Subject: Arc welding robot for our frame cells

Hello,

We weld steel frames in our own cells, and our own fitters keep the robots running. We need a six-axis arc welding robot arm with its pedestal, wire feeder and torch, about 3,000 a year across our sites. Loose torch cables catch on our fixtures, so the torch cable must run through the forearm. A mid-priced machine suits us. Stoppages cost us more than parts, so wear parts and cables should be quick to change.

It should reach 1420 mm to the wrist centre and carry 10 kg, torch included, with the load's centre of mass up to 100 mm ahead of the tool face and 50 mm off the roll axis. Measured one axis at a time, we need 170 deg/s on the three main axes, 350 on the next two and 500 on the torch roll. The base should turn ±150 degrees, the wrist bend ±120 and the torch roll ±240. Repeatability should be 0.1 mm.

Each cell has four M20 floor anchors on a 370 mm square. The arm's foot must stand 600 mm above the floor. Some cells have their own risers, with four M16 threads on a 250 mm square, so the arm must fit those too. Our forklift points allow 250 kg for the complete machine.

With the torch off, our calibration tools fit a 66 mm tool face with a 45 H7 bore, six M4 threads on a 56 mm circle and a 6 mm dowel.

We provide the control cabinet, with three-phase 200 V for the motors, and allow about 1 kW on average. Our welding source gives 250 A at 60% duty. We run 1.2 mm wire from drums and stock M6 contact tips. The halls run from 0 to 45 °C, with dust, spatter and splashing water, so the arm needs IP54.

Regards,
Production engineering

The designer's answer:

**What the load asks of each joint**

The load's centre of mass lies 200 mm from the wrist centre if the tool face stands 100 mm ahead of it. Ten kilograms then put 98 N × 0.2 m = 19.6 N m on the bend axis, J5, and 98 × 0.05 = 4.9 N m on the roll axis, J6. The worst case for the shoulder, J2, is the arm stretched out level. The load then hangs 1.47 m away and asks 144 N m. With my mass estimates for arm, elbow, feeder and forearm, this grows to about 490 N m. That figure sizes the shoulder and has to be confirmed by weighing.

**Reaching 1420 mm**

I set J2 150 mm ahead of the base axis, make the lower arm 600 mm long, and put the forearm axis 200 mm above the elbow joint. The wrist centre is 640 mm along it. The reach is 150 + 600 + √(640² + 200²) = 1420 mm. A forearm axis through the elbow joint would be simpler, but cable and feeder would then have to pass the J3 reducer and motor. The offset lets the torch cable run straight from the feeder into the forearm.

The feeder sits on the elbow. On the pedestal it would load the arm less, but the wire would be pushed through a long liner that bends at every joint. From the elbow the torch cable is only about 0.8 m long.

**Leads past the turning joints**

At J1 the leads rise through a fixed pipe of 54 mm bore on the axis, so the reducer there is hollow. An outside loop would have to follow 340 degrees of turning.

At J2 and J3 I do the opposite. Hollow reducers would hide the leads, but they are larger, and a fitter would have to thread a new harness through them. The leads loop round both joints and climb the lower arm, the motor harness under a screwed sheet cover and the welding bundle tied on outside it. The price is exposed loops at both joints. The motor harness gets a spatter cover round J3. The welding bundle, with its polyurethane gas hose, has none in the model yet and needs one. Whether the loops clear the fixtures has to be checked on the cells' layouts before release.

**The three main drives**

J1 to J3 use bought cycloidal reducers with built-in main bearings, which withstand hard starts and stops. Rated torque is motor torque × ratio × 0.8:

J1: 5 N m × 124 gives just over 490 N m. J2: 5 × 141 gives about 560, against 490 needed. J3: 2.4 × 126 gives about 240, against roughly 165, of which the load makes 85.

J2 at 190 deg/s turns its motor at 4,465 rpm, just under its 4,500.

Both solid reducers bolt to the lower arm by their outputs. At J2's peak of 1,030 N m, eight M10 on an 88 mm circle carry 1,030 / (8 × 0.044) = 2.9 kN each, which friction between the clamped faces takes: at 0.15 it needs 20 kN of clamping, and an M10 of class 8.8 gives about 27 kN.

**A wrist built beside the cable**

A forked forearm would hold the wrist on two bearings, but it encloses the cable and needs a second arm. I make the forearm one-sided: motors and gears on the right, a tunnel for the cable on the left, open in front. The wrist hangs on one crossed roller bearing, 50 × 80 × 13.

Motors mounted on the wrist itself would add weight at the end of the arm. They lie in the forearm instead and drive hypoid pairs, whose offset pinions run along the forearm. The small J6 ring gear nests inside the large J5 one, and a bevel pair turns the hollow flange, which leaves a 40 mm passage.

J4 has 60 to 1 in all and is rated at 48 N m. The load asks 98 × 0.206 = 20 N m, and the forearm's one-sided weight adds a little.

J5 has 75 to 1, so 0.64 × 75 × 0.65 = 31 N m. It also carries the reaction of the J6 train: 19.6 + 4.9 / 0.885 = 25 N m, plus about 1 for the wrist itself.

J6 has 47.2 to 1 and is rated at 18 N m against 4.9.

For repeatability, each hypoid pinion runs in a preloaded bearing pair over a ground sleeve, and shims set the mesh of each ring gear. The bevel shaft has preloaded taper roller bearings.

**Current, gas and wire at the torch**

250 A at 60% duty heats like 250 × √0.6 = 194 A. In 50 mm² of copper that is 3.9 A/mm². The cable ends on a rotary coupling, so J6 turns the torch without twisting it. A phenolic holder insulates the torch from the arm. One pinch screw frees the copper neck, and a dowel clocks the new one.

The mount is solid, and the controller has to notice a collision from the motor currents. The buyer provides the cabinet, so I still have to ask whether it can. A breakaway mount would protect the neck better, but it adds length, play and another part to maintain.

**Stops**

J1, J2 and J3 have hard stops. At J1 a 22 mm steel pin in the turret meets a lug on the base at ±170.5 degrees. It is meant to bend in a full-speed overrun and be replaced. J2 and J3 use large screws against polyurethane pads on the lower arm.

**How 3,000 a year shapes the pieces**

Turret, elbow housing, forearm and wrist housing are A356 cast in gravity dies with sand cores. The lower arm and wrist gear case are A356 in sand. Aluminium keeps the moving mass down. The base stands still and is cast iron. The castings have draft and stock on their machined faces. At J2 and J3, the seats of reducer and motor are bored in one set-up.

The forearm cover is pressure die-cast, and two covers with rounded shapes are moulded in flame-retardant PC-ABS. Feeder case, cable guard and cable brackets are laser-cut and bent. The pedestal is a welded square column between 20 mm plates.

Spur gears are hobbed from 16MnCr5, case-hardened and ground. Hypoid pairs are bought lapped, since they need special machines. Motors, reducers, bearings, seals and the wire drive are bought too.

**Building and repairing it**

The J1 reducer, turret and base form one unit, which goes onto a stand, and on site onto the pedestal, with four M16. The lower arm follows with both reducers on it, then the elbow housing. The J4 spindle and the wrist are built and shimmed on the bench. The forearm takes its motors before the wrist closes its front. Harnesses, feeder, torch and covers come last, and the gear rooms are filled with grease through plugs.

The motors of J1 to J4 have plugs and can be reached under covers. The wrist motors are harder. J5's screws lie behind the wrist unit, and J6's drive shaft carries a pinion on that side, so the torch cable, five screws and the whole wrist come off first. I chose this for a slim forearm, but the motors must come out under its cover with the wrist in place; the room for that has to be worked out and may cost a thicker forearm.

**Check against the brief**

*Reach:* met, 1420 mm.

*Load:* missed at J2. The motors' rated torques cover it on my mass estimates. The J2 reducer does not cover it for life: the 490 N m of the stretched arm is above its life rating, though below its 1,030 N m for starts and stops. Long work at full stretch will shorten its life. J2 needs a larger reducer, with a life rating above the weighed torque and about the same ratio; it costs mass and a wider seat in the turret.

*Speeds, one axis at a time:* met, with 190 deg/s or more on the main axes, 400 on J4 and J5, and 600 on J6. J1 and J3 reach 210 at 4,340 of 4,500 and 4,410 of 5,000 rpm; J4, J5 and J6 take 4,000, 5,000 and 4,718 of 5,000. Moving together is weaker. J5 carries the J6 ring gear along, and at 400 deg/s that costs the J6 motor 3,556 of its 5,000 rpm. In the bad direction J6 keeps about 184 deg/s.

*Travel:* met, with ±170, ±140 and ±270 degrees. Cable life at those ends is to be tested.

*Repeatability, IP54, 0 to 45 °C and 1 kW average:* to be tested, but IP54 is missed at the feeder case. Its lid has no slots, as dust and splashes would reach the wire drive through them. The case's front still stands 5 mm clear of the lid on both sides, as does its back except at the two screw ears, and the torch cable leaves through an open 44 mm hole. The front is also drawn 17 mm higher than the lid's top and must be shortened before the lid can close. Joints and cable entries need seals, whose shapes have to be worked out; the wire drive's warmth in the case at 45 °C is then to be tested.

*Mass:* met, 218 kg complete of the 250 allowed, which leaves 32 kg for the larger J2 reducer and the lifting points. The eye bolt is rated at 140 kg, so it must not lift the arm with its pedestal. Lifting points rated for the complete machine must replace it; their places and the castings' strength there have to be worked out. The model below still lacks these points and the changes named above, and I can't release it without them.

*Floor anchors, foot height, riser threads and tool face:* met, with 22 mm holes on 370 mm, a 600 mm pedestal, M16 screws on 250 mm, and a 66 mm face with 45 mm bore, six M4 on 56 mm and a 6 mm dowel. The bore's H7 is only noted and must go into the model's tolerances.

*Supply, wire and tips:* met by 200 V motors, a liner for 1.2 mm wire and an M6 tip holder.

*Welding current:* the coupling is rated at 350 A, but the neck's heating is to be tested.

*Quick repair:* met for neck and tip, missed for the wrist motors. The cables are to be tested: motor and welding leads have to be drawn through the J1 pipe, the torch cable through forearm and wrist. The J6 front seal, 66 × 74 × 5, is moulded to order, so the sites should stock it.

*Price:* not costed, so a mid-priced machine isn't shown; bought and made parts have to be priced at 3,000 a year before release.

design.py (build123d, millimetres) builds the pieces and their assembly, and ends with product, the parts list, where each made piece names the folder of its shop programs. Its other words: bodies: what moves as one, the first standing still; joins: how the copies of a body hold; joints: a tree, each at 0 in the pose drawn; couples: gears, screws, belts and cables; cables: drawn only; order: each copy with the way it comes from, and how far; show: about six seconds of the product at work; stands: false if it is held, hung or bolted down; mounted: what a wall, door or bench holds; yearly: how many are made in a year; spec: the ratings, loads, sizes and flows of such a product; drives: what moves each axis; tools: tool points with their payload; harnesses: wires and cables with their ends, holds and runs, cut to length; tolerances: datums, sizes and fits that matter, by piece. Part 1 of 5:

FILE: design.py
"""Six-axis arc welding robot, 1420 mm reach, 10 kg, with pedestal, wire feeder and through-arm torch."""
import math
from functools import cache
from typing import NamedTuple

from build123d import *


X, Y, Z = Vector(1, 0, 0), Vector(0, 1, 0), Vector(0, 0, 1)
HERE, FLIP = Location(), Rot(180, 0, 0)
PITCH = {3: 0.5, 4: 0.7, 5: 0.8, 6: 1, 8: 1.25, 10: 1.5, 12: 1.75, 16: 2, 20: 2.5}  # ISO 261, coarse
CLEARANCE = {3: 3.4, 4: 4.5, 5: 5.5, 6: 6.6, 8: 9, 10: 11, 12: 13.5, 16: 18}  # ISO 273
COUNTERBORE = {3: 6.5, 4: 8, 5: 10, 6: 11, 8: 15, 10: 18, 16: 32}
CLINCH = {4: (5.4, 7.9), 5: (6.4, 8.7)}  # self-clinching nuts: hole, body
PRESS, H7_MEAN = 0.02, 0.02
BOND_PLAY = 0.03  # a G7 seat, for retaining compound
RING_PRESS, JOURNAL_PRESS = 0.01, 0.005  # small ball bearings: N7 seats, k5 journals
CLAMP_GAP = 0.6  # under a ring that clamps a bearing, so that its screws press on the bearing alone; the depths scatter by 0.4
SHIM = 0.5  # behind a gear, chosen from 0.2 to 0.8 to set its backlash
CAP, BUTTON, SUNK = "ISO4762", "ISO7380", "ISO10642"
DRAFT = 1.5  # on castings
STOCK = 2  # on their machined faces
LEAD_IN = 0.5
EDGE_BREAK = 0.3  # on cut edges that a hand meets


# ---------------------------------------------------------------- places and outlines

def facing(way, at=(0, 0, 0), x=None):
    """A place whose z axis points that way."""
    return Plane(origin=at, z_dir=way, x_dir=x or (Y if abs(Vector(way).X) > 0.9 else X)).location


def polar(radius, angle, about=(0, 0)):
    return about[0] + radius * math.cos(math.radians(angle)), about[1] + radius * math.sin(math.radians(angle))


def spots(frame, points, z, way=1):
    """Places on the level z of a frame, looking along its z axis or against it."""
    return [frame * Pos(x, y, z) * Rot(0 if way > 0 else 180, 0, 0) for x, y in points]


def circle_of(count, diameter, start=0):
    return [polar(diameter / 2, start + 360 * k / count) for k in range(count)]


def hexagon(across):
    return circle_of(6, across / math.cos(math.radians(30)))


def grid(xs, ys):
    return [(x, y) for x in xs for y in ys]


def oblong(x0, x1, y0, y1, radius=0):
    return [(x0, y0, radius), (x1, y0, radius), (x1, y1, radius), (x0, y1, radius)]


def both_sides(corners):
    return [(x, -y, *radius) for x, y, *radius in corners] + corners[::-1]


def chained(arcs):
    """The face inside a row of corners (one point) and arcs (three points), joined by lines."""
    edges = []
    for this, following in zip(arcs, arcs[1:] + arcs[:1]):
        if len(this) == 3:
            edges.append(Edge.make_three_point_arc(*this))
        if (this[-1] - following[0]).length > 1e-5:
            edges.append(Edge.make_line(this[-1], following[0]))
    face = Face(Wire(edges))
    return face if face.normal_at().Z > 0 else -face


def outline(corners):
    """A circle of that diameter, or a polygon of (x, y) and (x, y, radius) corners."""
    if isinstance(corners, Face):
        return corners
    if not isinstance(corners, list):
        return Face(Wire.make_circle(corners / 2))
    arcs = []
    for before, corner, after in zip(corners[-1:] + corners, corners, corners[1:] + corners[:1]):
        p, radius = Vector(*corner[:2]), corner[2] if len(corner) > 2 else 0
        a, b = (Vector(*before[:2]) - p).normalized(), (Vector(*after[:2]) - p).normalized()
        half = math.radians(a.get_angle(b)) / 2
        leg = radius / math.tan(half)
        arcs.append([p + a * leg, p + (a + b).normalized() * (radius / math.sin(half) - radius), p + b * leg] if radius else [p])
    return chained(arcs)


def belt(circles):
    """The outline tangent to circles (x, y, radius), anticlockwise; a negative radius is a hollow."""
    ways = [math.degrees(math.atan2(b[1] - a[1], b[0] - a[0]) - math.acos((a[2] - b[2]) / math.dist(a[:2], b[:2])))
            for a, b in zip(circles, circles[1:] + circles[:1])]
    arcs = []
    for (x, y, r), come, go in zip(circles, ways[-1:] + ways, ways):
        sweep = (go - come) % 360 if r > 0 else -((come - go) % 360)
        arcs.append([Vector(*polar(r, come + sweep * t, (x, y))) for t in (0, 0.5, 1)])
    return chained(arcs)


def drafted(low, high, reach):
    """A slab between two levels of y that thins toward both sides of a parting at x = 0."""
    fall = reach * math.tan(math.radians(1.1))
    return [(0, low), (reach, low + fall), (reach, high - fall), (0, high), (-reach, high - fall), (-reach, low + fall)]


def steps(z, *lengths):
    """Corners (diameter, z) of a stepped shaft or bore: from z, each (diameter, up to z)."""
    corners = []
    for diameter, end in lengths:
        corners, z = corners + [(diameter, z), (diameter, end)], end
    return corners


def half_section(outside, inside=None, edge=LEAD_IN):
    """Corners (radius, z) of a round piece, its edges broken."""
    loop = [Vector(d / 2, z) for d, z in outside + (inside or [(0, outside[0][1]), (0, outside[-1][1])])[::-1]]
    corners = []
    for before, p, after in zip(loop[-1:] + loop, loop, loop[1:] + loop[:1]):
        a, b = p - before, after - p
        size = min(edge, 0.4 * a.length, 0.4 * b.length)
        broken = edge and p.X > 0 and a.normalized().cross(b.normalized()).Z > 0.95
        corners += [p - a.normalized() * size, p + b.normalized() * size] if broken else [p]
    return [(round(p.X, 4), round(p.Y, 4)) for p in corners]


def ring(bore, outside, start, end, edge=0):
    return half_section(steps(start, (outside, end)), steps(start, (bore, end)), edge)


# ---------------------------------------------------------------- features

def turn(corners, place=HERE, mode=Mode.ADD):
    revolve(place * Plane.XZ.location * outline(corners), Axis.Z.located(place), mode=mode)


def pad(corners, start, end, place=HERE, taper=0, mode=Mode.ADD):
    """An outline extruded from one level of a place to another, narrowing by its draft."""
    face = place * Pos(0, 0, start) * outline(corners)
    extrude(face if end > start else -face, abs(end - start), taper=taper, mode=mode)


SIDE = Plane.XZ.location  # outlines in x and z; its levels are -y
END = Plane.YZ.location  # outlines in y and z; its levels are x


class Pocket(NamedTuple):
    """A milled face, seat or window: its floor lies at place, and it is open for height above."""
    place: Location
    shape: object
    height: float
    fit: bool = False  # a finished seat, with a lead-in

    def solids(self):
        if not self.fit:
            return [self.place * Solid.extrude(outline(self.shape), (0, 0, self.height))]
        r, h = self.shape / 2, self.height
        return [self.place * Solid.revolve(Plane.XZ * outline([(0, 0), (r, 0), (r, h - LEAD_IN), (r + LEAD_IN, h), (0, h)]), 360, Axis.Z)]


class Drilled(NamedTuple):
    """A hole with its mouth at place; d is a thread's major diameter."""
    place: Location
    d: float
    depth: float
    pitch: float = 0
    blind: bool = False
    countersink: float = 0

    def solids(self):
        r, core, floor = self.d / 2, (self.d - self.pitch) / 2, -self.depth - 2 * self.pitch
        mouth = [(self.countersink / 2, 0), (r, r - self.countersink / 2)] if self.countersink else [(r, 0)]
        end = [(core, -self.depth), (core, floor)] * bool(self.pitch) + [(0, floor - 0.36 * core)] if self.blind else [(0, -self.depth)]
        return [self.place * Solid.revolve(Plane.XZ * outline([(0, 0), *mouth, (r, -self.depth), *end]), 360, Axis.Z)]


def bores(frame, mouth, *lengths):
    """Pockets on a frame's axis, from the level mouth inward: each (diameter, to level) or (diameter, to level, its fit).
    Seats over 100 are drawn at their mean size, to which an end mill is gauged in"""
    pockets = []
    for diameter, floor, *fit in lengths:
        if fit:
            diameter = round(diameter + (-(PRESS if diameter > 30 else RING_PRESS) if fit == ["N7"] else H7_MEAN if diameter > 100 else 0), 2)
        pockets.append(Pocket(spots(frame, [(0, 0)], floor, mouth - floor)[0], diameter, abs(mouth - floor), bool(fit)))
        mouth = floor
    return pockets


def machine(cuts):
    """Takes pockets and holes out of the part that is being built."""
    large = [c for c in cuts if isinstance(c, Pocket) and c.shape not in COUNTERBORE.values()]
    for batch in [*([c] for c in large), [c for c in cuts if isinstance(c, Pocket) and c.shape in COUNTERBORE.values()],
                  [c for c in cuts if isinstance(c, Drilled)]]:
        if batch:
            add([solid for cut in batch for solid in cut.solids()], mode=Mode.SUBTRACT)


class Screws(NamedTuple):
    """A set of like screws: where their heads bear, and the length that they clamp."""
    d: int
    length: int
    seats: list
    grip: float
    head: str = CAP

    def clear(self, start=0, end=None, sunk=0):
        """Clearance holes between two depths under the heads, with counterbores sunk deep."""
        cone = 2.24 * self.d * (self.head == SUNK and not start)
        holes = [Drilled(s * Pos(0, 0, -start), CLEARANCE[self.d], (end or self.grip) - start, countersink=cone) for s in self.seats]
        return holes + [Pocket(s, COUNTERBORE[self.d], sunk) for s in self.seats if sunk]

    def tapped(self, through=0):
        depth = through or self.length - self.grip + 2 * PITCH[self.d]
        return [Drilled(s * Pos(0, 0, -self.grip), self.d, depth, PITCH[self.d], blind=not through) for s in self.seats]

    def clinched(self, sheet):
        """Holes for self-clinching nuts in a sheet of that thickness."""
        return [Drilled(s * Pos(0, 0, -self.grip), CLINCH[self.d][0], sheet) for s in self.seats]

    def at(self, frame):
        return self._replace(seats=[frame * s for s in self.seats])


class Flange(NamedTuple):
    """Bent up from the edge a to b of a panel that lies to its left; corners: (along the edge, away from the bend)."""
    a: tuple
    b: tuple
    angle: float
    corners: object
    flanges: tuple = ()


class Sheet(NamedTuple):
    """A piece of sheet metal: its first panel lies on place; bends have an inside radius of one thickness."""
    thickness: float
    place: Location
    corners: object
    flanges: tuple = ()

    def panels(self):
        """Each panel's outline, its place folded and flat."""
        t, found = self.thickness, [(self.corners, self.place, HERE, self)]
        for _, folded, flat, panel in found:
            for f in panel.flanges:
                width = math.dist(f.a, f.b)
                edge = Pos(*f.a) * Rot(0, 0, math.degrees(math.atan2(f.b[1] - f.a[1], f.b[0] - f.a[0])))
                hinge = Pos(0, 0, 2 * t if f.angle > 0 else -t)
                free = f.corners if isinstance(f.corners, list) else [(width, f.corners), (0, f.corners)]
                corners = [(u, -v, *r) for u, v, *r in [(0, 0), (width, 0), *free]]
                found.append((corners, folded * edge * hinge * Rot(-f.angle, 0, 0) * hinge.inverse(), flat * edge * Pos(0, -self.allowance(f)), f))
        return found

    def allowance(self, flange):
        return math.radians(abs(flange.angle)) * 1.38 * self.thickness


def fold(sheet, edge=0):
    """Adds the panels and bends of a piece of sheet metal, its outline's edges broken by edge."""
    t = sheet.thickness
    for corners, place, _, flange in sheet.panels():
        if flange is not sheet:
            section = outline(oblong(0, math.dist(flange.a, flange.b), 0, t))
            section = place * SIDE * (section.chamfer_2d(edge, edge, section.vertices()) if edge else section)
            axis = Axis((0, 0, 2 * t if flange.angle > 0 else -t), X * flange.angle).located(place)
            revolve(section, axis, abs(flange.angle))
            if edge:  # the bend runs on into both panels at its full thickness
                onward = Vector(Plane(place).y_dir) * edge
                add([Solid.extrude(section, -onward), Solid.extrude(section, onward).rotate(axis, abs(flange.angle))])
        with BuildPart(mode=Mode.PRIVATE) as panel:
            pad(corners, 0, t, place)
            if edge:
                chamfer(panel.faces().filter_by(Plane(place)).edges(), edge)
        add(panel.part)


def involute(module, teeth, backlash, shares=(0, 0.15, 0.4, 0.7, 1.04)):
    """One flank from root to tip: (radius, half the tooth's angle there)."""
    pitch, pressure = module * teeth / 2, math.radians(20)
    base, root, tip = pitch * math.cos(pressure), pitch - 1.25 * module, pitch + module
    half = (math.pi * module / 2 - backlash) / (2 * pitch) + math.tan(pressure) - pressure
    start = max(base, root)
    radii = [root] * (root < base) + [start + (tip - start) * t for t in shares]
    return [(r, math.degrees(half - math.tan(a := math.acos(min(1, base / r))) + a)) for r in radii]


class Gear(NamedTuple):
    module: float
    teeth: int
    start: float
    end: float

    @property
    def tip(self):
        return self.module * (self.teeth + 2)

    @property
    def backlash(self):
        return 0.04 * self.module


def hob(gear):
    """Cuts involute teeth into a blank, one of them on +x."""
    flank, edges = involute(gear.module, gear.teeth, gear.backlash), []
    for k in range(gear.teeth):
        up, down, following = ([Vector(*polar(r, 360 * n / gear.teeth + way * a)) for r, a in flank] for n, way in ((k, -1), (k, 1), (k + 1, -1)))
        edges += [Edge.make_spline(up), Edge.make_line(up[-1], down[-1]), Edge.make_spline(down[::-1]), Edge.make_line(down[0], following[0])]
    pad(Face(Wire.make_circle(gear.tip), [Wire(edges)]), gear.start, gear.end, mode=Mode.SUBTRACT)


def meshed(gear, at, angle, mate, mate_at):
    """The angle at which a mate's teeth lie in the gaps of a gear."""
    line = math.degrees(math.atan2(mate_at[1] - at[1], mate_at[0] - at[0]))
    return line + 180 + 180 / mate.teeth - (angle - line) * gear.teeth / mate.teeth


KEYS = {8: (2, 1.2, 1), 10: (3, 1.8, 1.4), 14: (5, 3, 2.3), 19: (6, 3.5, 2.8), 48: (4, 2.5, 1.8)}  # DIN 6885: width, depth in shaft, in hub


def keyway(shaft, start, end):
    width, _, depth = KEYS[shaft]
    pad(oblong(0, shaft / 2 + depth, -width / 2, width / 2), start, end, mode=Mode.SUBTRACT)


def key_seat(shaft, middle, length):
    width, depth, _ = KEYS[shaft]
    return Pocket(facing(X, (shaft / 2 - depth, 0, middle), Z), oblong(-length / 2, length / 2, -width / 2, width / 2, width / 2), depth + 0.1)


def round_piece(corners, cuts=()):
    with BuildPart() as piece:
        turn(corners)
        machine(cuts)
    return piece.part


def sheet_piece(sheet, cuts=(), edge=0, bare=()):
    """bare: those of the cuts that stay open to the hand, and are broken like the outline."""
    with BuildPart() as piece:
        fold(sheet, edge)
        if bare:
            machine(bare)
            chamfer([e for face in piece.faces().filter_by(GeomType.PLANE) for wire in face.inner_wires() for e in wire.edges()], edge)
        machine([cut for cut in cuts if cut not in bare])
    return piece.part


def gear_piece(blank, gear, shaft=0, cuts=()):
    with BuildPart() as piece:
        turn(blank)
        hob(gear)
        if shaft:
            keyway(shaft, min(z for _, z in blank), max(z for _, z in blank))
        machine(cuts)
    return piece.part


# ================================================================ sizes

# ---------------------------------------------------------------- axes
PEDESTAL_H = 600
J2_X, J2_Z, ARM_L, J4_Z, FOREARM_L, FLANGE_X = 150, 450, 600, 200, 640, 100
POSE = {"J1": 27, "J2": 0.5, "J3": -52, "J4": -20, "J5": -33, "J6": 0}  # J3 against the lower arm
# J5 and J6 have the ranges of the arm with a through cable. J1, J2 and J3 have hard stops; the controller limits the others and keeps the links apart.
RANGE = {"J1": (-170, 170), "J2": (-90, 160), "J3": (-80, 185), "J4": (-190, 190), "J5": (-140, 140), "J6": (-270, 270)}

BASE = Pos(0, 0, PEDESTAL_H)
TURRET = BASE * Rot(0, 0, POSE["J1"])
ARM = TURRET * Pos(J2_X, 0, J2_Z) * Rot(0, POSE["J2"], 0)
ELBOW = ARM * Pos(0, 0, ARM_L) * Rot(0, -POSE["J3"], 0)
FOREARM = ELBOW * Pos(0, 0, J4_Z) * Rot(POSE["J4"], 0, 0)
WRIST = FOREARM * Pos(FOREARM_L, 0, 0) * Rot(0, -POSE["J5"], 0)
FLANGE = WRIST * Rot(POSE["J6"], 0, 0)


# ---------------------------------------------------------------- servo motors and reducers
class Motor(NamedTuple):
    """The flange's face lies on z = 0, the shaft points along z, the sockets along x."""
    name: str
    side: float
    flange: float
    stator: float
    brake: float
    length: float
    circle: float
    screw: int
    pilot: tuple
    shaft: int
    shoulder: float
    reach: float
    end_screw: int
    grams: tuple
    sockets: tuple  # power and encoder: the plug, its place across, and the height of an angled socket

    def holes(self):
        return circle_of(4, self.circle, 45)

    def socket(self, across, height):
        """A socket's mouth; an angled one looks toward the flange."""
        return Pos(height, across, -self.stator) if height else facing(X, (0.45 * self.side, across, 0.14 * self.side - self.brake))


# The round plugs are sealed to IP67; the wrist's motors lie in a sealed room
MAIN_MOTOR = Motor("AC servo motor 130 frame, 200 V 1.4 kW, 5 N m, 4500 rpm, with 8 N m brake, shaft seal and absolute encoder",
                   130, 12, 118, 156, 188, 145, 8, (110, 5), 19, 6, 42, 6, (5100, 1900, 1300, 200), (("M17 6", -12, 0), ("M12 8", 14, 0)))
ELBOW_MOTOR = Motor("AC servo motor 80 frame, 200 V 750 W, 2.4 N m, 5000 rpm, with 3.2 N m brake, shaft seal and absolute encoder",
                    80, 8, 82, 110, 132, 90, 5, (70, 3), 14, 4, 30, 5, (1800, 650, 450, 100), (("M12 power 6", -10, 50), ("M8 6", 10, 47)))
ROLL_MOTOR = Motor("AC servo motor 60 frame, 200 V 400 W, 1.27 N m, 5000 rpm, with 1.5 N m brake, shaft seal and absolute encoder",
                   60, 8, 76, 100, 122, 70, 4, (50, 3), 8, 15, 25, 3, (900, 320, 250, 80), (("M12 power 6", 11, 40), ("M8 6", -7, 37)))
WRIST_MOTOR = Motor("AC servo motor 60 frame, 200 V 200 W, 0.64 N m, 5000 rpm, with 1.5 N m brake, shaft seal and absolute encoder",
                    60, 8, 56, 80, 100, 70, 4, (50, 3), 8, 15, 25, 3, (620, 200, 250, 80), (("Micro-Fit 2x3", -7, 0), ("Nano-Fit 2x3", 7, 0)))


class Reducer(NamedTuple):
    """A solid cycloidal reducer: the output's face lies on z = 0, the motor beyond z = length."""
    name: str
    outside: float
    nose: float
    length: float
    carrier: float
    motor: Motor
    motor_z: float
    ratio: int
    case_screws: Screws
    output_screws: Screws
    draw_screw: Screws
    grams: tuple


REDUCER_Y = -85  # both outputs' faces
REDUCER_GAP, REDUCER_NOSE = 5, 24
J2_REDUCER = Reducer("cycloidal reducer size 42, 141 to 1, with main bearings, output seal and input gear", 159, 142, 66, 118, MAIN_MOTOR, 91, 141,
                     Screws(8, 25, spots(HERE, circle_of(12, 143), 77), 11), Screws(10, 70, spots(HERE, circle_of(8, 88, 22.5), 52), 52),
                     Screws(6, 50, spots(HERE, [(0, 0)], 10, -1), 39), (2500, 3800, 230))
J3_REDUCER = Reducer("cycloidal reducer size 25, 126 to 1, with main bearings, output seal and input gear", 133, 114, 60, 94, ELBOW_MOTOR, 76, 126,
                     Screws(6, 20, spots(HERE, circle_of(12, 119), 68), 8), Screws(8, 65, spots(HERE, circle_of(8, 68, 22.5), 49), 49),
                     Screws(5, 45, spots(HERE, [(0, 0)], 10, -1), 36), (1500, 2300, 130))
J2_SEAT = facing(Y, (J2_X, REDUCER_Y, J2_Z))  # in the turret
HUB_SEAT = facing(Y, (0, REDUCER_Y, 0))  # on a link's own axis
J3_SEAT = Pos(0, 0, ARM_L) * HUB_SEAT  # on the lower arm
CORD, GLAND_DEPTH = 2, 1.6  # O-rings, ISO 3601
PLUG_D, PLUG_PITCH, PLUG_L = 12, 1.5, 10  # DIN 906
DRAIN_D, DRAIN_L = 8, 8  # DIN 906 M8 x 1


def port(place, passage):
    """A tapped port for a plug, and its passage."""
    return [Drilled(place, PLUG_D, PLUG_L + 3, PLUG_PITCH, blind=True), Drilled(place, 6, passage)]


def small_port(place, passage, blind=False):
    return [Drilled(place, DRAIN_D, DRAIN_L + 2, 1, blind=True), Drilled(place, DRAIN_D - 1, passage, blind=blind)]


def drain(place, passage):
    """The outlet of a gear room."""
    return [Pocket(place, 12, 9), *small_port(place, passage)]


# ---------------------------------------------------------------- pedestal
PLATE_T, TOP_PLATE, FLOOR_PLATE, ANCHOR_SQUARE = 20, 356, 440, 370
COLUMN, COLUMN_WALL, COLUMN_R = 200, 6, 12
COLUMN_L = PEDESTAL_H - 2 * PLATE_T
RIB_W, RIB_T = 48, 10
BOLT_SQUARE = 250
FOOT, FOOT_T, FOOT_EDGE = 283, 16, 2.5
BASE_BOLTS = Screws(16, 35, spots(HERE, grid(*[(-BOLT_SQUARE / 2, BOLT_SQUARE / 2)] * 2), FOOT_T - 1), FOOT_T - 1)
TOP_SHEET = Sheet(PLATE_T, Pos(0, 0, -PLATE_T), oblong(*[-TOP_PLATE / 2, TOP_PLATE / 2] * 2, 3))
VENT = 40
TOP_CUTS = [Drilled(HERE, VENT, PLATE_T), *BASE_BOLTS.tapped(PLATE_T)]
FLOOR_SHEET = Sheet(PLATE_T, HERE, oblong(*[-FLOOR_PLATE / 2, FLOOR_PLATE / 2] * 2, 10))
FLOOR_CUTS = [Drilled(p, 22, PLATE_T) for p in spots(HERE, grid(*[(-ANCHOR_SQUARE / 2, ANCHOR_SQUARE / 2)] * 2), PLATE_T)]  # M20 anchors
RIB_SHEET = Sheet(RIB_T, SIDE * Pos(0, 0, -RIB_T / 2), oblong(0, RIB_W, 0, COLUMN_L))

# ---------------------------------------------------------------- base and J1
DECK_Z, DECK_T, BASE_WALL = 222, 16, 8
BASE_TOP_R, BASE_FOOT_R, BASE_REAR, BASE_REAR_W = 119, 138, -105, 216
J1_OUTSIDE, J1_CARRIER, J1_SPIGOT, J1_RATIO = 226, 170, 186, 32.54
PILOT = 3
CARRIER_Z, TURRET_Z = DECK_Z - PILOT, 278
PIPE_D, PIPE_BORE, PIPE_FLANGE, PIPE_TOP = 60, 54, 96, 346
# The turret's stop pin meets a low lug of the base. It stays straight under the drive's peak torque; an overrun at full speed
# (430 J) bends it by 30 degrees at about 19 kN, and it is then replaced.
J1_STOP_R, STOP_PIN_D, STOP_PIN_Z, BASE_LUG_W, BASE_LUG_H, BASE_LUG_X = 127, 22, (DECK_Z + 1.5, TURRET_Z + 44), 20, 10, 115
J1_CARRIER_SCREWS = Screws(10, 30, spots(HERE, circle_of(9, 136), DECK_Z - DECK_T, -1), DECK_T - PILOT)
PANEL_T = 5
PANEL = facing(-X, (BASE_REAR - PANEL_T, 0, 0), -Y)  # the connector plate's outer face: x to the robot's right, y up
PANEL_SHEET = Sheet(PANEL_T, PANEL * Pos(0, 0, -PANEL_T), oblong(-101, 101, 36, 208, 4))
PANEL_SCREWS = Screws(5, 12, spots(PANEL, grid((-92, 0, 92), (44, 200)), 0), PANEL_T)
CONNECTOR, BATTERY = PANEL * Pos(62, 132), PANEL * Pos(-42, 150)  # heavy-duty size 16B: cut-out 35 x 86, holes 32 x 103
BATTERY_OUT, BATTERY_IN = 48, 24  # for D cells, IEC R20: 34.2 x 61.5
WELD_INLET, FEEDER_INLET, GAS_INLET, EARTH = PANEL * Pos(-30, 76), PANEL * Pos(-64, 76), PANEL * Pos(4, 76), PANEL * Pos(30, 62)
CONNECTOR_SCREWS = Screws(4, 8, spots(CONNECTOR, grid((-16, 16), (-51.5, 51.5)), 4), 4)
BATTERY_SCREWS = Screws(4, 10, spots(BATTERY, grid((-36, 36), (-36, 36)), 4), 4)
EARTH_SCREW = Screws(5, 8, [EARTH * Pos(0, 0, 0.6)], 0.6)  # on a serrated washer; the lug lifts both by its thickness
ANGLE_T, ANGLE_L = 2, 80  # the harnesses are tied to two angles inside
ANGLE_SHEET = Sheet(ANGLE_T, HERE, [(-20, 1, 2), (-8, 1), (-8, 0), (8, 0), (8, 1), (20, 1, 2), (20, 15, 3), (-20, 15, 3)],
                    (Flange((-8, 0), (8, 0), 90, [(16, ANGLE_L, 4), (0, ANGLE_L, 4)]),))
ANGLE_SCREWS = Screws(4, 6, spots(HERE, grid((-14, 14), [8]), ANGLE_T), ANGLE_T)
ANGLE_CUTS = ANGLE_SCREWS.clear()
ANGLE_PLACES = [facing(X, (BASE_REAR, -38, 128), -Z), facing(X, (BASE_REAR, 30, 95), Y)]
PANEL_CUTS = [*PANEL_SCREWS.clear(), *(hole for place in ANGLE_PLACES for hole in ANGLE_SCREWS.at(place).tapped(PANEL_T)),
              *CONNECTOR_SCREWS.tapped(PANEL_T), *BATTERY_SCREWS.tapped(PANEL_T), *EARTH_SCREW.tapped(PANEL_T),
              Pocket(CONNECTOR * Pos(0, 0, -PANEL_T), oblong(-17.5, 17.5, -43, 43, 2), PANEL_T), Pocket(BATTERY * Pos(0, 0, -PANEL_T), oblong(-37.5, 37.5, -37.5, 37.5, 18.5), PANEL_T),
              *(Drilled(p, d, PANEL_T) for p, d in ((WELD_INLET, 20.4), (FEEDER_INLET, 20.4), (GAS_INLET, 12.4)))]
PIN_SPOTS = grid((-80, 80), (-131, 131))  # for locating pins and the mill's fixture
FOOT_HOLES = [*BASE_BOLTS.clear(-1), *(Drilled(p, 6.6, FOOT_T) for p in spots(HERE, PIN_SPOTS, FOOT_T))]
BASE_CUTS = [Pocket(facing(-Z), oblong(*[-FOOT / 2 - 5, FOOT / 2 + 5] * 2), STOCK),
             Pocket(Pos(0, 0, DECK_Z), both_sides([(-135, 140), (158, 140), (158, BASE_LUG_W / 2), (BASE_LUG_X, BASE_LUG_W / 2, 2)]), BASE_LUG_H),
             *bores(HERE, DECK_Z, (J1_CARRIER, CARRIER_Z, "H7"), (PIPE_FLANGE, CARRIER_Z - 4, "H7"), (64, DECK_Z - DECK_T)),
             Pocket(PANEL_SHEET.place, oblong(-125, 125, 34, 240), 8),
             Pocket(PANEL_SHEET.place * Pos(0, 0, -16), oblong(-84, 84, 53, 191, 10), 16),
             *FOOT_HOLES, *J1_CARRIER_SCREWS.clear(), *PANEL_SCREWS.tapped(18)]
BASE_CUTS += [Pocket(Rot(0, 0, angle) * END * Pos(y, FOOT_T - 1, 110), oblong(-25, 25, 0, 30, 7.5), 35) for angle in (0, 180) for y in (-131, 131)]  # the bolts' seats
J1_PIPE = half_section(steps(CARRIER_Z - 4, (PIPE_FLANGE - 0.05, CARRIER_Z), (PIPE_D, PIPE_TOP)), steps(CARRIER_Z - 4, (PIPE_BORE, PIPE_TOP)), 1)

CENTRE_GEAR, J1_PINION = Gear(2, 80, 296, 310), Gear(2, 21, 29, 45)
SLEEVE_D = 70
CENTRE_GEAR_SCREWS = Screws(5, 16, spots(HERE, circle_of(6, 88), 304), 8)
CENTRE_GEAR_BLANK = half_section(steps(CENTRE_GEAR.start, (CENTRE_GEAR.tip, CENTRE_GEAR.end)), steps(CENTRE_GEAR.start, (SLEEVE_D, CENTRE_GEAR.end)))
CENTRE_GEAR_CUTS = CENTRE_GEAR_SCREWS.clear(sunk=6)
J1_PINION_BLANK = half_section(steps(MAIN_MOTOR.shoulder, (34, J1_PINION.start), (J1_PINION.tip, J1_PINION.end)),
                               steps(MAIN_MOTOR.shoulder, (MAIN_MOTOR.shaft, J1_PINION.end)))

# ---------------------------------------------------------------- turret
DISC_D, DISC_TOP, PAD_Z = 298, 327, 340
DISC_WALL, SKIRT_FROM = 9, 100
DRUM_R, DRUM_FACE, WEB_FACE, WEB_BACK, WEB_WALL, WEB_COVE = 91, -61, -50, 2, 18, 13
J2_MOTOR_Y = REDUCER_Y + J2_REDUCER.motor_z
J1_MOTOR_ANGLE = 105
J1_MOTOR_AT = polar(CENTRE_GEAR.module * (CENTRE_GEAR.teeth + J1_PINION.teeth) / 2, J1_MOTOR_ANGLE)
J1_MOTOR = facing(-Z, (*J1_MOTOR_AT, PAD_Z), Vector(*polar(-1, J1_MOTOR_ANGLE)))
J2_MOTOR = facing(-Y, (J2_X, J2_MOTOR_Y, J2_Z), -X)
MAIN_MOTOR_SCREWS = Screws(8, 25, spots(HERE, MAIN_MOTOR.holes(), -MAIN_MOTOR.flange, -1), MAIN_MOTOR.flange)
J1_CASE_SCREWS = Screws(10, 60, spots(HERE, circle_of(8, 204, J1_MOTOR_ANGLE + 22.5), TURRET_Z - 42, -1), 42)
GEAR_ROOM_D, GEAR_ROOM_Z, SEAL_Z = 170, 314, 334
J2_STOPS = [polar(107, angle, (J2_X, J2_Z)) for angle in (211, 259)]
J2_STOP_SCREWS = Screws(20, 25, spots(SIDE, J2_STOPS, -DRUM_FACE), 0)
STOP_FOOT = [(95, 341, -WEB_COVE), (78, 323, 2), (124, 310, 8)]  # the lower stop's boss runs into the disc
EYE = Pos(-J1_STOP_R, 0, DISC_TOP) * Rot(0, 0, -50)
HEEL_BLOCK = (-152, 50)  # the flat block under it: rear face, half width
FACET_ANGLE, FACET_W = 223, 76
J1_PORTS = [Rot(0, 0, a) * facing(-Y, (-62, -129, 296)) for a in (0, 180)]
J2_OUTLET = Pos(J2_X + 18, -9, J2_Z + 87)
CLAMP_FOOT, CLAMP_H, CLAMP_T = [(-86, -21), (-22, -45)], 48, 3  # the cable bracket, on two posts
CLAMP_SCREWS = Screws(6, 16, spots(HERE, CLAMP_FOOT, PAD_Z + CLAMP_H + CLAMP_T), CLAMP_T)
POSTS, POST_H = [(-94, 24), (47, 104)], 200
TURRET_CUTS = [*bores(HERE, TURRET_Z - 6, (324, TURRET_Z), (J1_SPIGOT, TURRET_Z + PILOT, "H7"), (GEAR_ROOM_D, GEAR_ROOM_Z), (90 + BOND_PLAY, GEAR_ROOM_Z + 10, "G7"),
                      (80, SEAL_Z, "H7"), (66, PAD_Z + 6)),
               Pocket(Pos(0, 0, PAD_Z), [(-125, -70, 11), (20, -70, 11), (20, 6), (40, 6, 11), (40, 26), (66, 26, 11), (66, 200, 11), (-125, 200, 11)], 5.5),
               *bores(J1_MOTOR, 0, (MAIN_MOTOR.pilot[0], MAIN_MOTOR.pilot[1] + 0.5, "H7"), (50, 55)),
               Pocket(SIDE * Pos(J2_X, J2_Z, -DRUM_FACE), belt([(0, 0, 104), (-96, -55, 26), (-44, -109, 12), (-4, -109, 12)]), 40),
               *bores(J2_SEAT, DRUM_FACE - REDUCER_Y, (J2_REDUCER.outside, J2_REDUCER.length, "H7"), (MAIN_MOTOR.pilot[0], J2_REDUCER.motor_z, "H7")),  # in one set-up
               *bores(J2_MOTOR, -STOCK, (2 * DRUM_R + 4, 0), (MAIN_MOTOR.pilot[0] + 0.4, 1.3, "lead-in")),
               Pocket(EYE, 24, 5), Drilled(EYE, CLEARANCE[8], DISC_TOP - STOP_PIN_Z[1]), *bores(Pos(-J1_STOP_R, 0), TURRET_Z, (STOP_PIN_D, STOP_PIN_Z[1], "H7")),
               *(cut for p, spot, passage in zip([*J1_PORTS, J2_OUTLET], (22, 22, 16), (78, 78, 69))
                 for cut in (Pocket(p, spot, 14), Drilled(p, PLUG_D, 13, PLUG_PITCH, blind=True), Drilled(p, 10.5, passage))),
               *J1_CASE_SCREWS.tapped(), *MAIN_MOTOR_SCREWS.at(J1_MOTOR).tapped(), *MAIN_MOTOR_SCREWS.at(J2_MOTOR).tapped(),
               *J2_REDUCER.case_screws.at(J2_SEAT).clear(sunk=14), *J2_STOP_SCREWS._replace(length=30).tapped(),
               *(Drilled(p, 6, 13, PITCH[6], blind=True) for p in spots(HERE, POSTS + CLAMP_FOOT, PAD_Z))]
STOP_PIN = half_section(steps(STOP_PIN_Z[0], (STOP_PIN_D + PRESS, STOP_PIN_Z[1])), edge=1)
STOP_PIN_CUTS = [Drilled(Pos(0, 0, STOP_PIN_Z[1]), 8, 11, PITCH[8], blind=True)]  # for the eye bolt

SHELL_WALL, SHELL_DRAFT, NOTCH_DRAFT = 3, 1, 3.5
SHELL_COVE = SHELL_WALL / 2  # in inside corners
HOOD_RIM, HOOD_TOP, HOOD_R = 343, 556, 38  # its skirt stands upright to leave the mould
HOOD_REAR, HOOD_FRONT, HOOD_RIGHT, HOOD_LEFT = -132, 250, -12, 207
HOOD_SCREWS = Screws(6, 16, spots(HERE, POSTS, PAD_Z + POST_H + SHELL_WALL), SHELL_WALL)
HEEL_T, HEEL_X = 3, -122.6  # the angle under the cover's rear screw
HEEL_SHEET = Sheet(HEEL_T, Pos(0, 0, PAD_Z), [(HEEL_X, 85), (HEEL_X, 38), (-92, 38, 3), (-92, 85, 3)],
                   (Flange((HEEL_X, 85), (HEEL_X, 38), 90 + SHELL_DRAFT, [(47, 12, 4), (20, 35, 4), (0, 35, 4)]),))
HEEL_SCREWS = Screws(4, 10, spots(HERE, grid([-98], (44, 66)), PAD_Z + HEEL_T), HEEL_T)
HOOD_REAR_SCREW = Screws(5, 12, spots(HEEL_SHEET.panels()[1][1], [(9, -26)], -SHELL_WALL, -1), SHELL_WALL)
HEEL_CUTS = [*HEEL_SCREWS.clear(), *HOOD_REAR_SCREW.clinched(HEEL_T)]
TURRET_CUTS += HEEL_SCREWS.tapped()

GUARD_POST_H = 110  # ends just under the guard's roof and takes a hand's weight
GUARD_T, GUARD_Z, GUARD_H, GUARD_RIGHT, GUARD_CREASE = 1.5, 345, 155, -94, 82
GUARD_SHEET = Sheet(GUARD_T, facing(Y, (0, GUARD_RIGHT, GUARD_Z), -X), [(-4, GUARD_CREASE), (78, GUARD_CREASE), (78, GUARD_H - 1), (76, GUARD_H - 1), (76, GUARD_H), (-4, GUARD_H)], (
    Flange((-4, GUARD_CREASE), (78, GUARD_CREASE), 8, [(82, 8), (56, 56, 4), (0, 56, 2)]), Flange((76, GUARD_H), (-4, GUARD_H), 90, [(80, 77), (-28, 77), (-28, 36), (0, 2)]),
    Flange((78, 88), (78, GUARD_H - 1), 54, 43, (Flange((0, -43), (66, -43), 36, [(66, 30), (0, 44), (-88, 44, 2), (-88, 3, 2), (0, 3)]),))))
GUARD_BACK = GUARD_SHEET.panels()[-1][1]  # x up, z into the guard
GUARD_SCREWS = Screws(5, 8, spots(GUARD_BACK, [(-58, -35), (-72, -17)], 0, -1), GUARD_T)
GUARD_CUTS = GUARD_SCREWS.clear()
CLAMP_REAR = round(GUARD_BACK.position.X + GUARD_T + 2 * CLAMP_T, 3)
CLAMP_SHEET = Sheet(CLAMP_T, Pos(0, 0, PAD_Z + CLAMP_H),
                    [(CLAMP_REAR, -13), (CLAMP_REAR, -30), (-83, -30), (-86, -34), (-54, -58), (-51, -54), (-12, -54, 4), (24, -26, 4), (24, -19), (-30, -19), (-30, -22),
                     (-36, -22), (-40, -13, 2)],
                    (Flange((CLAMP_REAR, -13), (CLAMP_REAR, -30), -90, [(17, 4), (34, 14, 3), (34, 34, 3), (0, 34, 3)]),
                     Flange((-86, -34), (-54, -58), -27, [(40, 18, 4), (0, 18, 4)]), Flange((24, -19), (-30, -19), -90, [(54, 20, 4), (0, 20, 4)])))
CLAMP_CUTS = [*CLAMP_SCREWS.clear(), *GUARD_SCREWS.clinched(CLAMP_T)]

# ---------------------------------------------------------------- lower arm
HUB_FACE, ARM_PARTING, ARM_BACK, ARM_HOLLOW, HUB_BACK = -82, -116, -176, -107, -133
J2_HUB_R, J3_HUB_R, WAIST, ARM_WALL, ARM_TAPER = 74, 65, 47, 9, 8
LUG_ANGLE, LUG_ROOT, LUG_Y = 17, -104, -65
LUGS = [(SIDE * Rot(0, 0, 90), (93, 116)), (SIDE * Pos(0, ARM_L) * Rot(0, 0, -90), (71, 90))]  # they meet the J2 and J3 stops: place, radii
BUFFER_W, BUFFER_T = 15, 6  # on the lugs' flanks
BUFFERS = [place * Pos(0, 0, -LUG_ROOT) * Rot(0, 0, side * LUG_ANGLE) * Rot(-side * DRAFT, 0, 0) * facing(Y * side, (sum(radii) / 2, 0, LUG_ROOT - LUG_Y + BUFFER_W / 2 + 0.5))
           for place, radii in LUGS for side in (-1, 1)]
MARK_PAD = oblong(-71, -55, 40, 66, 2)  # for the J2 zero mark
ARM_ROOM, ARM_COVE = (70, 548), 18  # the hollow; its coved outer corners feed the cable cover's pads from the hubs as the casting freezes
ARM_WINDOWS = (290, 410)  # core prints, under the cable cover
DUCT_T, DUCT_Y, DUCT_W, DUCT_Z, DUCT_PITCH = 2, -199, 72, (190, 505), 50
DUCT_SCREWS = Screws(6, 12, spots(SIDE, grid((-DUCT_PITCH / 2, DUCT_PITCH / 2), (208, 488)), DUCT_T - DUCT_Y), DUCT_T)
DUCT_PADS = spots(SIDE, [(0, 224), (0, 472)], -DUCT_Y)
ARM_PORTS = [SIDE * Pos(-37, 0, -HUB_BACK - 1), SIDE * Pos(0, ARM_L, -HUB_BACK - 1)]
ARM_CUTS = [*(p for seat, unit, d in ((HUB_SEAT, J2_REDUCER, 176), (J3_SEAT, J3_REDUCER, 134))
              for p in bores(seat, PILOT + STOCK, (d, PILOT), (unit.carrier, 0, "H7"))),
            *J2_REDUCER.output_screws.at(HUB_SEAT).tapped(), *J3_REDUCER.output_screws.at(J3_SEAT).tapped(),
            *(Pocket(p, 22, 8) for p in ARM_PORTS), *port(ARM_PORTS[0], 47), *port(ARM_PORTS[1], 26),
            *(Pocket(s, oblong(-37, 37, -30, 30), STOCK) for s in DUCT_PADS), *DUCT_SCREWS.tapped(),
            *(Drilled(p, 5, 8, PITCH[5], blind=True) for p in spots(SIDE, grid([25], (-26, -38)), -HUB_BACK))]  # for the user's cable clamp
DUCT_HALF, TONGUE = DUCT_W / 2 - DUCT_T, 26
DUCT_SHEET = Sheet(DUCT_T, SIDE * Pos(0, 0, -DUCT_Y), oblong(-DUCT_HALF, DUCT_HALF, *DUCT_Z), (
    Flange((DUCT_HALF, DUCT_Z[0] + 4), (DUCT_HALF, DUCT_Z[1] - 4), -90, 19),
    Flange((-DUCT_HALF, DUCT_Z[1] - 4), (-DUCT_HALF, DUCT_Z[0] + 4), -90, 19),
    Flange((-DUCT_HALF, DUCT_Z[0]), (DUCT_HALF, DUCT_Z[0]), -10, [(68, 58, 4), (44, 58, 3), (44, 92, 4), (24, 92, 4), (24, 58, 3), (0, 58, 4)]),
    Flange((DUCT_HALF, DUCT_Z[1]), (-DUCT_HALF, DUCT_Z[1]), -10, [(68, 24, 4), (44, 24, 3), (44, 52, 4), (24, 52, 4), (24, 24, 3), (0, 24, 4)])))
DUCT_CUTS = DUCT_SCREWS.clear()

# ---------------------------------------------------------------- elbow and J4
J3_DRUM_R, CHEEK, WEB_LEFT = 76, (-55, -45), -22
J3_MOTOR_Y = REDUCER_Y + J3_REDUCER.motor_z
J3_MOTOR = facing(-Y, (0, J3_MOTOR_Y, 0), Z)
J3_MOTOR_SCREWS = Screws(5, 16, spots(J3_MOTOR, ELBOW_MOTOR.holes(), -ELBOW_MOTOR.flange, -1), ELBOW_MOTOR.flange)
J3_DRAIN = facing(-Z, (-13, -17.5, -68))
J4_AXIS = facing(X, (0, 0, J4_Z))
BARREL_D, BARREL_REAR, BARREL_FRONT, BLOCK_Z = 152, 120, 183, 112
ELBOW_STEP = 123  # above it the casting is drafted from the barrel's middle, below it from the cheek
SOLE_REAR, SOLE_COVE, DRUM_COVE = 109, 22, 10  # the web runs into the sole and the J3 drum with coves
ROOT_X, J4_BEARING_X = 200, 164
ROOT_PILOT = 8
J3_STOPS = [polar(79, angle) for angle in (22.5, 52.5)]
J3_STOP_SCREWS = Screws(16, 20, spots(SIDE, J3_STOPS, -DRUM_FACE), 0)


class Angular(NamedTuple):
    """A bearing that takes thrust one way. Its outer ring's back lies on z = 0; a pair stands back to back."""
    name: str
    bore: float
    outside: float
    width: float
    race: tuple
    rings: tuple
    grams: tuple


ANGULAR_BEARINGS = {"7001": Angular("angular contact ball bearing 7001 A, 12 x 28 x 8, 30 degrees, for pairing, 5.8 kN", 12, 28, 8, (18, 22.5), (8, 8), (12, 9)),
                    "7201": Angular("angular contact ball bearing 7201 B, 12 x 32 x 10, 40 degrees, for pairing, 7.6 kN", 12, 32, 10, (20, 25.5), (10, 10), (21, 16)),
                    "30202": Angular("taper roller bearing 30202, 15 x 35 x 11.75, cup and cone with rollers, for pairing, 14.8 kN", 15, 35, 11.75, (26, 31), (10, 11), (16, 34))}
MESH_DEPTH, ROOT_PLAY, FLANK_PLAY, FLANK_ANGLES = 2.2, 0.3, 0.005, (25, 15)  # hypoid teeth
JOURNAL, STUB, NUT_W = 12, 10, 4  # of a hypoid pinion; its lock nut is DIN 981 KM1


class Hypoid(NamedTuple):
    """A lapped pair whose pinion is parallel, so that its place along its axis needs no setting. Lengths count from the pinion's tail;
    the ring lies on its +x side, with its axis at centre, and offset toward -y."""
    starts: int
    teeth: int
    module: float
    offset: float
    ring: tuple
    tip: float
    centre: float
    head: tuple
    bearing: str
    seats: tuple
    stub: float
    grams: tuple

    @property
    def ratio(self):
        return self.teeth // self.starts

    @property
    def lead(self):
        """Negative for a left hand."""
        return -math.copysign(math.pi * self.module * self.starts, self.offset)

    @property
    def to_tips(self):
        """From the pinion's axis to the tips of the ring's teeth."""
        return self.tip / 2 - MESH_DEPTH

    @property
    def to_roots(self):
        return self.tip / 2 + ROOT_PLAY

    @property
    def between(self):
        """Where the bearings face each other."""
        width = ANGULAR_BEARINGS[self.bearing].width
        return self.seats[0] + width, self.seats[1] - width

    def key(self):
        return key_seat(STUB, self.stub / 2, self.stub - 2)

    def flanks(self, radius):
        """Where the two flanks of the pinion's thread lie, from its middle."""
        below = (self.tip - MESH_DEPTH) / 2 - radius
        return [side * (math.pi * self.module / 4 + below * math.tan(math.radians(angle))) for side, angle in zip((-1, 1), FLANK_ANGLES)]

    def gap(self, radius, level):
        """The first and last angle that the thread sweeps on a circle of the ring: at each level it is a rack that rolls on the pitch circle."""
        reach, pitch_radius, angles = math.acos(level / (self.to_roots + ROOT_PLAY)), math.copysign(self.module * self.teeth / 2, self.offset), []
        for swing in (reach * k / 60 for k in range(-60, 61)):
            across = self.offset + level * math.tan(swing)
            if abs(across) < radius:
                along = -math.sqrt(radius ** 2 - across ** 2)
                for flank, play in zip(self.flanks(level / math.cos(swing)), (-FLANK_PLAY, FLANK_PLAY)):
                    feed = self.centre + along - flank - play - self.lead * swing / math.tau
                    angles.append(math.degrees(math.atan2(along, across) - feed / pitch_radius))
        return min(angles), max(angles)


# Thrust at rated and peak torque: J4 1.5 and 3.8 kN, J5 1.1 and 2.4 kN, J6 1 and 2.6 kN
J4_HYPOID = Hypoid(2, 60, 1.05, offset=25, ring=(86, 110), tip=16, centre=113, head=(59, 78.5), bearing="7201", seats=(21, 55), stub=16, grams=(600, 70))
J5_HYPOID = Hypoid(1, 45, 1.3, offset=26, ring=(66, 84), tip=15, centre=136, head=(97, 111.5), bearing="7001", seats=(25, 89), stub=10, grams=(190, 105))
J6_HYPOID = Hypoid(1, 30, 1.3, offset=-17, ring=(43, 60), tip=13, centre=136, head=(107, 123), bearing="7001", seats=(25, 89), stub=10, grams=(150, 105))
SPUR_W, SPUR_BORE = 10, 8
J4_PINION, J4_WHEEL = Gear(1, 32, 0, SPUR_W), Gear(1, 64, 0, SPUR_W)
WRIST_PINION, WRIST_WHEEL, J5_WHEEL = Gear(1, 18, 0, SPUR_W), Gear(1, 24, 0, SPUR_W), Gear(1, 30, 0, SPUR_W)


def spur_blank(gear, bore=SPUR_BORE):
    return ring(bore, gear.tip, 0, SPUR_W, 0.3)


J4_WHEEL_BLANK = half_section(steps(0, (J4_WHEEL.tip, SPUR_W), (20, J4_HYPOID.stub)), steps(0, (STUB, J4_HYPOID.stub)), 0.3)
J4_SLEEVE = ring(JOURNAL + 0.1, 17, *J4_HYPOID.between, 0.2)  # ground to the length that preloads the pair
J4_WHEEL_AT = (142, J4_HYPOID.offset)
J4_MOTOR_AT = (J4_WHEEL_AT[0] - (J4_PINION.teeth + J4_WHEEL.teeth) / 2, J4_HYPOID.offset)
PAN_Z, CARRIER_UNDER, CARRIER_TOP, CARRIER_BOSS, SUMP_Z = 72, 102, 142, 38, BLOCK_Z + 10
J4_MOTOR = facing(Z, (*J4_MOTOR_AT, PAN_Z), -X)
J4_TAIL_Z = PAN_Z + ROLL_MOTOR.shoulder
J4_TAIL = Pos(*J4_WHEEL_AT, J4_TAIL_Z)
SUMP_WAY = Pos(J4_WHEEL_AT[0], -1)  # grease passes from the barrel to the pan beside the pinion's bearings
PAN_OUTLINE = [(60, -7, 6), (98, -7, 12), (110, -16, 8), (182, -16, 8), (182, 66, 8), (60, 66, 8)]

PAN_SCREWS = Screws(5, 45, spots(HERE, grid((119, 174), (-9, 59)), PAN_Z + 6, -1), BLOCK_Z - PAN_Z - 6)
J4_DRAIN = facing(-Z, (160, J4_HYPOID.offset, PAN_Z))
PAN_DOWELS = [(84, -1), (162, 60)]  # ISO 2338, 4 x 12
SMALL_MOTOR_SCREWS = Screws(4, 16, spots(HERE, ROLL_MOTOR.holes(), -ROLL_MOTOR.flange, -1), ROLL_MOTOR.flange)
PAN_CUTS = [Pocket(Pos(0, 0, PAN_Z + 10), belt([(*J4_MOTOR_AT, 19), (*J4_WHEEL_AT, 34.5)]), CARRIER_UNDER - PAN_Z - 10),
            *bores(J4_MOTOR, 0, (50, 3.5, "H7"), (36, 10)), *PAN_SCREWS.clear(0, 24, sunk=6), *SMALL_MOTOR_SCREWS.at(J4_MOTOR).tapped(),
            Drilled(J4_DRAIN, DRAIN_D, 10, 1), *(Drilled(p, 4, 7, blind=True) for p in spots(HERE, PAN_DOWELS, CARRIER_UNDER))]
TIE_T = 2
TIE_SCREWS = Screws(4, 8, spots(HERE, [(68, 58), (88, 58)], BLOCK_Z + TIE_T), TIE_T)
TIE_SHEET = Sheet(TIE_T, Pos(0, 0, BLOCK_Z), [(62, 52, 3), (80, 52, 1), (80, 48), (78, 48), (78, 34), (80, 34), (80, -14, 3), (98, -14, 3), (98, 66, 3), (62, 66, 3)],
                  (Flange((78, 48), (78, 34), 90, [(14, 3), (104, 3, 4), (104, 17, 4), (14, 17, 4), (14, 52, 4), (0, 52, 4)]),))
TIE_CUTS = TIE_SCREWS.clear()
CARRIER_CUTS = [*bores(J4_TAIL, CARRIER_TOP - J4_TAIL_Z, (32, J4_HYPOID.between[1], "N7"), (27, J4_HYPOID.between[0] - 1)),
                *bores(J4_TAIL, CARRIER_UNDER - J4_TAIL_Z, (32, J4_HYPOID.between[0], "N7")), Drilled(SUMP_WAY * Pos(0, 0, CARRIER_UNDER) * FLIP, 7, BLOCK_Z - CARRIER_UNDER),
                *PAN_SCREWS.clear(24), *TIE_SCREWS.tapped(BLOCK_Z - CARRIER_UNDER),
                *(Drilled(p, 4 - PRESS, 6, blind=True) for p in spots(HERE, PAN_DOWELS, CARRIER_UNDER, -1))]
J4_PORT = facing(Y, (142, BARREL_D / 2 - 2, J4_Z))
J4_RING_SCREWS = Screws(5, 16, spots(HERE, circle_of(8, 137, 22.5), BARREL_FRONT + 7), 7)
J4_CAP_SCREWS = Screws(4, 16, spots(HERE, circle_of(6, 128, 30), BARREL_REAR - 8, -1), 8)
ROOT_SPOTS = spots(HERE, circle_of(18, 70, 10), 154, -1)
J4_GEAR_SCREWS = Screws(5, 25, ROOT_SPOTS[::3], 13)  # they keep pipe, ring gear, bearing and hub together without the forearm
ROOT_SCREWS = Screws(5, 55, ROOT_SPOTS[1::3] + ROOT_SPOTS[2::3], ROOT_X - 154)
ROOT_DOWEL = Pos(-43, 0, ROOT_X)
J4_HUB = half_section(steps(J4_BEARING_X + 3, (80, 180), (94, 182), (100, ROOT_X), (PIPE_D - 0.03, ROOT_X + ROOT_PILOT)), steps(J4_BEARING_X + 3, (PIPE_BORE, ROOT_X + ROOT_PILOT)))
J4_HUB_CUTS = [*ROOT_SCREWS.clear(13), *J4_GEAR_SCREWS.tapped(), Drilled(ROOT_DOWEL, 6 - PRESS, 7, blind=True)]
J4_RING = half_section(steps(180, (119.97, BARREL_FRONT + CLAMP_GAP), (BARREL_D, 197)), steps(180, (106, 188), (115, 197)))
J4_RING_CUTS = J4_RING_SCREWS.clear(sunk=7)
J4_CAP = half_section(steps(BARREL_REAR - 8, (138, BARREL_REAR), (111.97, BARREL_REAR + 4)), steps(BARREL_REAR - 8, (80, BARREL_REAR), (66, BARREL_REAR + 4)))
J4_CAP_CUTS = J4_CAP_SCREWS.clear()
J4_PIPE = half_section(steps(111, (PIPE_D, 154), (82, 158), (PIPE_D - 0.03, 163)), steps(111, (PIPE_BORE, 163)), 1)
J4_PIPE_CUTS = [*ROOT_SCREWS.clear(0, 4), *J4_GEAR_SCREWS.clear(0, 4)]

FEEDER_PITCH = 4
FEEDER = Pos(20, 0, 100) * Rot(0, -FEEDER_PITCH, 0)  # on the elbow's shelf
CHANNEL_T = 3
CHANNEL_SCREWS = Screws(8, 16, spots(FEEDER, grid((-26, 8), (-36, 36)), CHANNEL_T), CHANNEL_T)

CAP_REAR, CAP_FRONT, CAP_UNDER, CAP_TOP, CAP_LEFT, CAP_R = -94, 50, -98, 80, 131, 40  # the J3 motor's cover
STAY, STAY_W, STAY_L, STAY_X = 12, 25, 112, 36
STAY_AT = Pos(STAY_X, CHEEK[1], CAP_UNDER + SHELL_WALL) * Rot(SHELL_DRAFT, 0, 0)  # along the cover's drafted wall
CAP_SCREWS = Screws(5, 12, spots(STAY_AT, [(0, 22), (0, 100)], -SHELL_WALL, -1), SHELL_WALL)
STAY_SCREWS = Screws(6, 20, spots(SIDE, grid((STAY_X, STAY_X + STAY - STAY_W), [CAP_UNDER + SHELL_WALL + STAY / 2]), -CHEEK[0]), CHEEK[1] - CHEEK[0])
STAY_CUTS = [*CAP_SCREWS.at(STAY_AT.inverse()).tapped(STAY), *STAY_SCREWS.at(STAY_AT.inverse()).tapped()]
BOX_T, BOX_FRONT, BOX_UNDER, BOX_LEFT = 1.5, 128, -80, 70  # the J4 motor's cover
BOX_W, BOX_H = BOX_LEFT - CHEEK[1] - 4 * BOX_T, PAN_Z - 2 - BOX_UNDER - 2 * BOX_T
BOX_SHEET = Sheet(BOX_T, END * Pos(CHEEK[1] + 2 * BOX_T, BOX_UNDER + 2 * BOX_T, BOX_FRONT - BOX_T), [(0, 0), (BOX_W, 0), (BOX_W, BOX_H), (22, BOX_H, 2), (22, 88, 2), (0, 88)], (
    Flange((0, 84), (0, 2), 90, 13), Flange((1, 0), (BOX_W - 1, 0), -90, 72), Flange((BOX_W, 1), (BOX_W, BOX_H), -90, 72)))
BOX_SCREWS = Screws(5, 10, spots(SIDE, grid([BOX_FRONT + 8], (-62, -8)), -CHEEK[1] - BOX_T, -1), BOX_T)
BOX_CUTS = BOX_SCREWS.clear()
CLIP_BORE, CLIP_REACH, CLIP_RISE = 15, 16, 10
WEB_CLIP = SIDE * Pos(155, 70, -CHEEK[0] - 2) * Rot(0, 0, 25)  # holds the end of the loop round J3
WEB_CLIP_SCREW = Screws(5, 10, [WEB_CLIP * Pos(0, 0, 2)], 2)
ELBOW_CUTS = [Pocket(SIDE * Pos(0, 0, -DRUM_FACE), 200, STOCK),
              *bores(HUB_SEAT, DRUM_FACE - REDUCER_Y, (J3_REDUCER.outside, J3_REDUCER.length, "H7"), (ELBOW_MOTOR.pilot[0], J3_REDUCER.motor_z, "H7")),  # in one set-up
              *bores(J3_MOTOR, -STOCK, (2 * J3_DRUM_R + 4, 0), (ELBOW_MOTOR.pilot[0] + 0.4, 1.3, "lead-in")),
              Pocket(END * Pos(0, 0, BARREL_FRONT), oblong(-90, 90, 60, 290), 5),
              *bores(J4_AXIS, BARREL_FRONT, (120, J4_BEARING_X, "H7"), (112, BARREL_REAR, "H7")), *bores(J4_AXIS, 106, (140, BARREL_REAR)),
              Pocket(facing(Y, (0, -19, 0)), oblong(90, 200, -BLOCK_Z, -84, 11), 95), *bores(Pos(*J4_WHEEL_AT), BLOCK_Z, (CARRIER_BOSS, CARRIER_TOP + 1, "H7")),
              Drilled(SUMP_WAY * Pos(0, 0, BLOCK_Z) * FLIP, 7, SUMP_Z - BLOCK_Z + 2), *J3_STOP_SCREWS.tapped(),
              Pocket(FEEDER, oblong(-60, 24, -80, 80, 11), 12),
              Pocket(J4_PORT, 22, 3), Drilled(J4_PORT, PLUG_D, 22, PLUG_PITCH), *drain(J3_DRAIN, 39),
              *J3_REDUCER.case_screws.at(HUB_SEAT).clear(sunk=8), *J3_MOTOR_SCREWS.tapped(), *J4_RING_SCREWS.at(J4_AXIS).tapped(),
              *J4_CAP_SCREWS.at(J4_AXIS).tapped(), *PAN_SCREWS.tapped(), *CHANNEL_SCREWS._replace(length=18).tapped(), *STAY_SCREWS.clear(), *BOX_SCREWS.tapped(10),
              *WEB_CLIP_SCREW.tapped()]

# ---------------------------------------------------------------- forearm
FOREARM_HALF, FOREARM_PARTING, FOREARM_BACK, FOREARM_END = 60, -30, -106, 499
TUNNEL_R, FOREARM_WALL, ROOM_FLOOR, ROOM_REAR, BULKHEAD_X = 46, 6, -35, 224, 489
ROOT_BLEND = [(50, ROOT_X - 6), (51, ROOT_X + 3), (86, ROOT_X + 17), (86, ROOT_X - 6)]  # where it narrows to the J4 hub
SEAM_ANGLE = 12
SEAM = Pos(216, -43, 0) * Rot(0, 0, -SEAM_ANGLE) * SIDE  # the face under the forearm's cover
SEAM_L, SCALLOPS, SCALLOP_Z, COVER_FLANGE = 283, (30, 90, 154, 218, 266), 52.5, 4
GASKET_T, GASKET_FRONT = 1, 4  # the cover's front wall presses this strip on a milled land of the bulkhead
SIDE_COVER_SCREWS = Screws(4, 12, spots(SEAM, grid(SCALLOPS, (-SCALLOP_Z, SCALLOP_Z)), COVER_FLANGE), COVER_FLANGE + GASKET_T)
GASKET_SHEET = Sheet(GASKET_T, Pos(0, 0, -GASKET_T), both_sides([(0.5, 59.5), (SCALLOPS[-1], 58), (SEAM_L, 57)]))
GASKET_WINDOW = both_sides([(6.5, 53, 5), *[(x + dx, z, 3) for x in SCALLOPS for dx, z in ((-11, 53), (-6, 47), (6, 47), (11, 53))][:-2],
                            (SEAM_L - GASKET_FRONT, 47, 3)])
GASKET_CUTS = [Pocket(GASKET_SHEET.place, GASKET_WINDOW, GASKET_T), *SIDE_COVER_SCREWS.at(SEAM.inverse()).clear(COVER_FLANGE)]
GROMMET, GROMMET_HOLE, GROMMET_BORE = SIDE * Pos(326, 26, -ROOM_FLOOR), 26, 11  # the wrist's leads enter the motors' room
# The wrist's gear trains, as (y, z) across the forearm. The J6 pinion lies further out, and passes over the J5 ring's teeth.
WRIST_CENTRES = (WRIST_PINION.teeth + WRIST_WHEEL.teeth) / 2
J5_LEVEL, J6_LEVEL = 86, 88
J5_WHEEL_AT, J6_WHEEL_AT = (-J5_LEVEL, J5_HYPOID.offset), (-J6_LEVEL, J6_HYPOID.offset)
J5_MOTOR_AT, SHAFT_AT = polar((WRIST_PINION.teeth + J5_WHEEL.teeth) / 2, -42, J5_WHEEL_AT), polar(WRIST_CENTRES, -38, J6_WHEEL_AT)
J6_MOTOR_AT = polar(WRIST_CENTRES, 83, SHAFT_AT)
J6_MOTOR_X, SPUR_X = 353, BULKHEAD_X + WRIST_MOTOR.shoulder
J5_MOTOR, J6_MOTOR = facing(X, (BULKHEAD_X, *J5_MOTOR_AT), Z), facing(X, (J6_MOTOR_X, *J6_MOTOR_AT), Z)
J5_TAIL, J6_TAIL, SHAFT_LINE = END * Pos(*J5_WHEEL_AT, SPUR_X), END * Pos(*J6_WHEEL_AT, SPUR_X), END * Pos(*SHAFT_AT, 0)
WRIST_MOTOR_SCREWS = Screws(4, 12, spots(HERE, WRIST_MOTOR.holes(), 5), 5)  # into the motor's tapped flange
SPACER_L, BRACKET_END, BRACKET_SEAT = 5, J6_MOTOR_X + 30, ROOM_FLOOR - 2
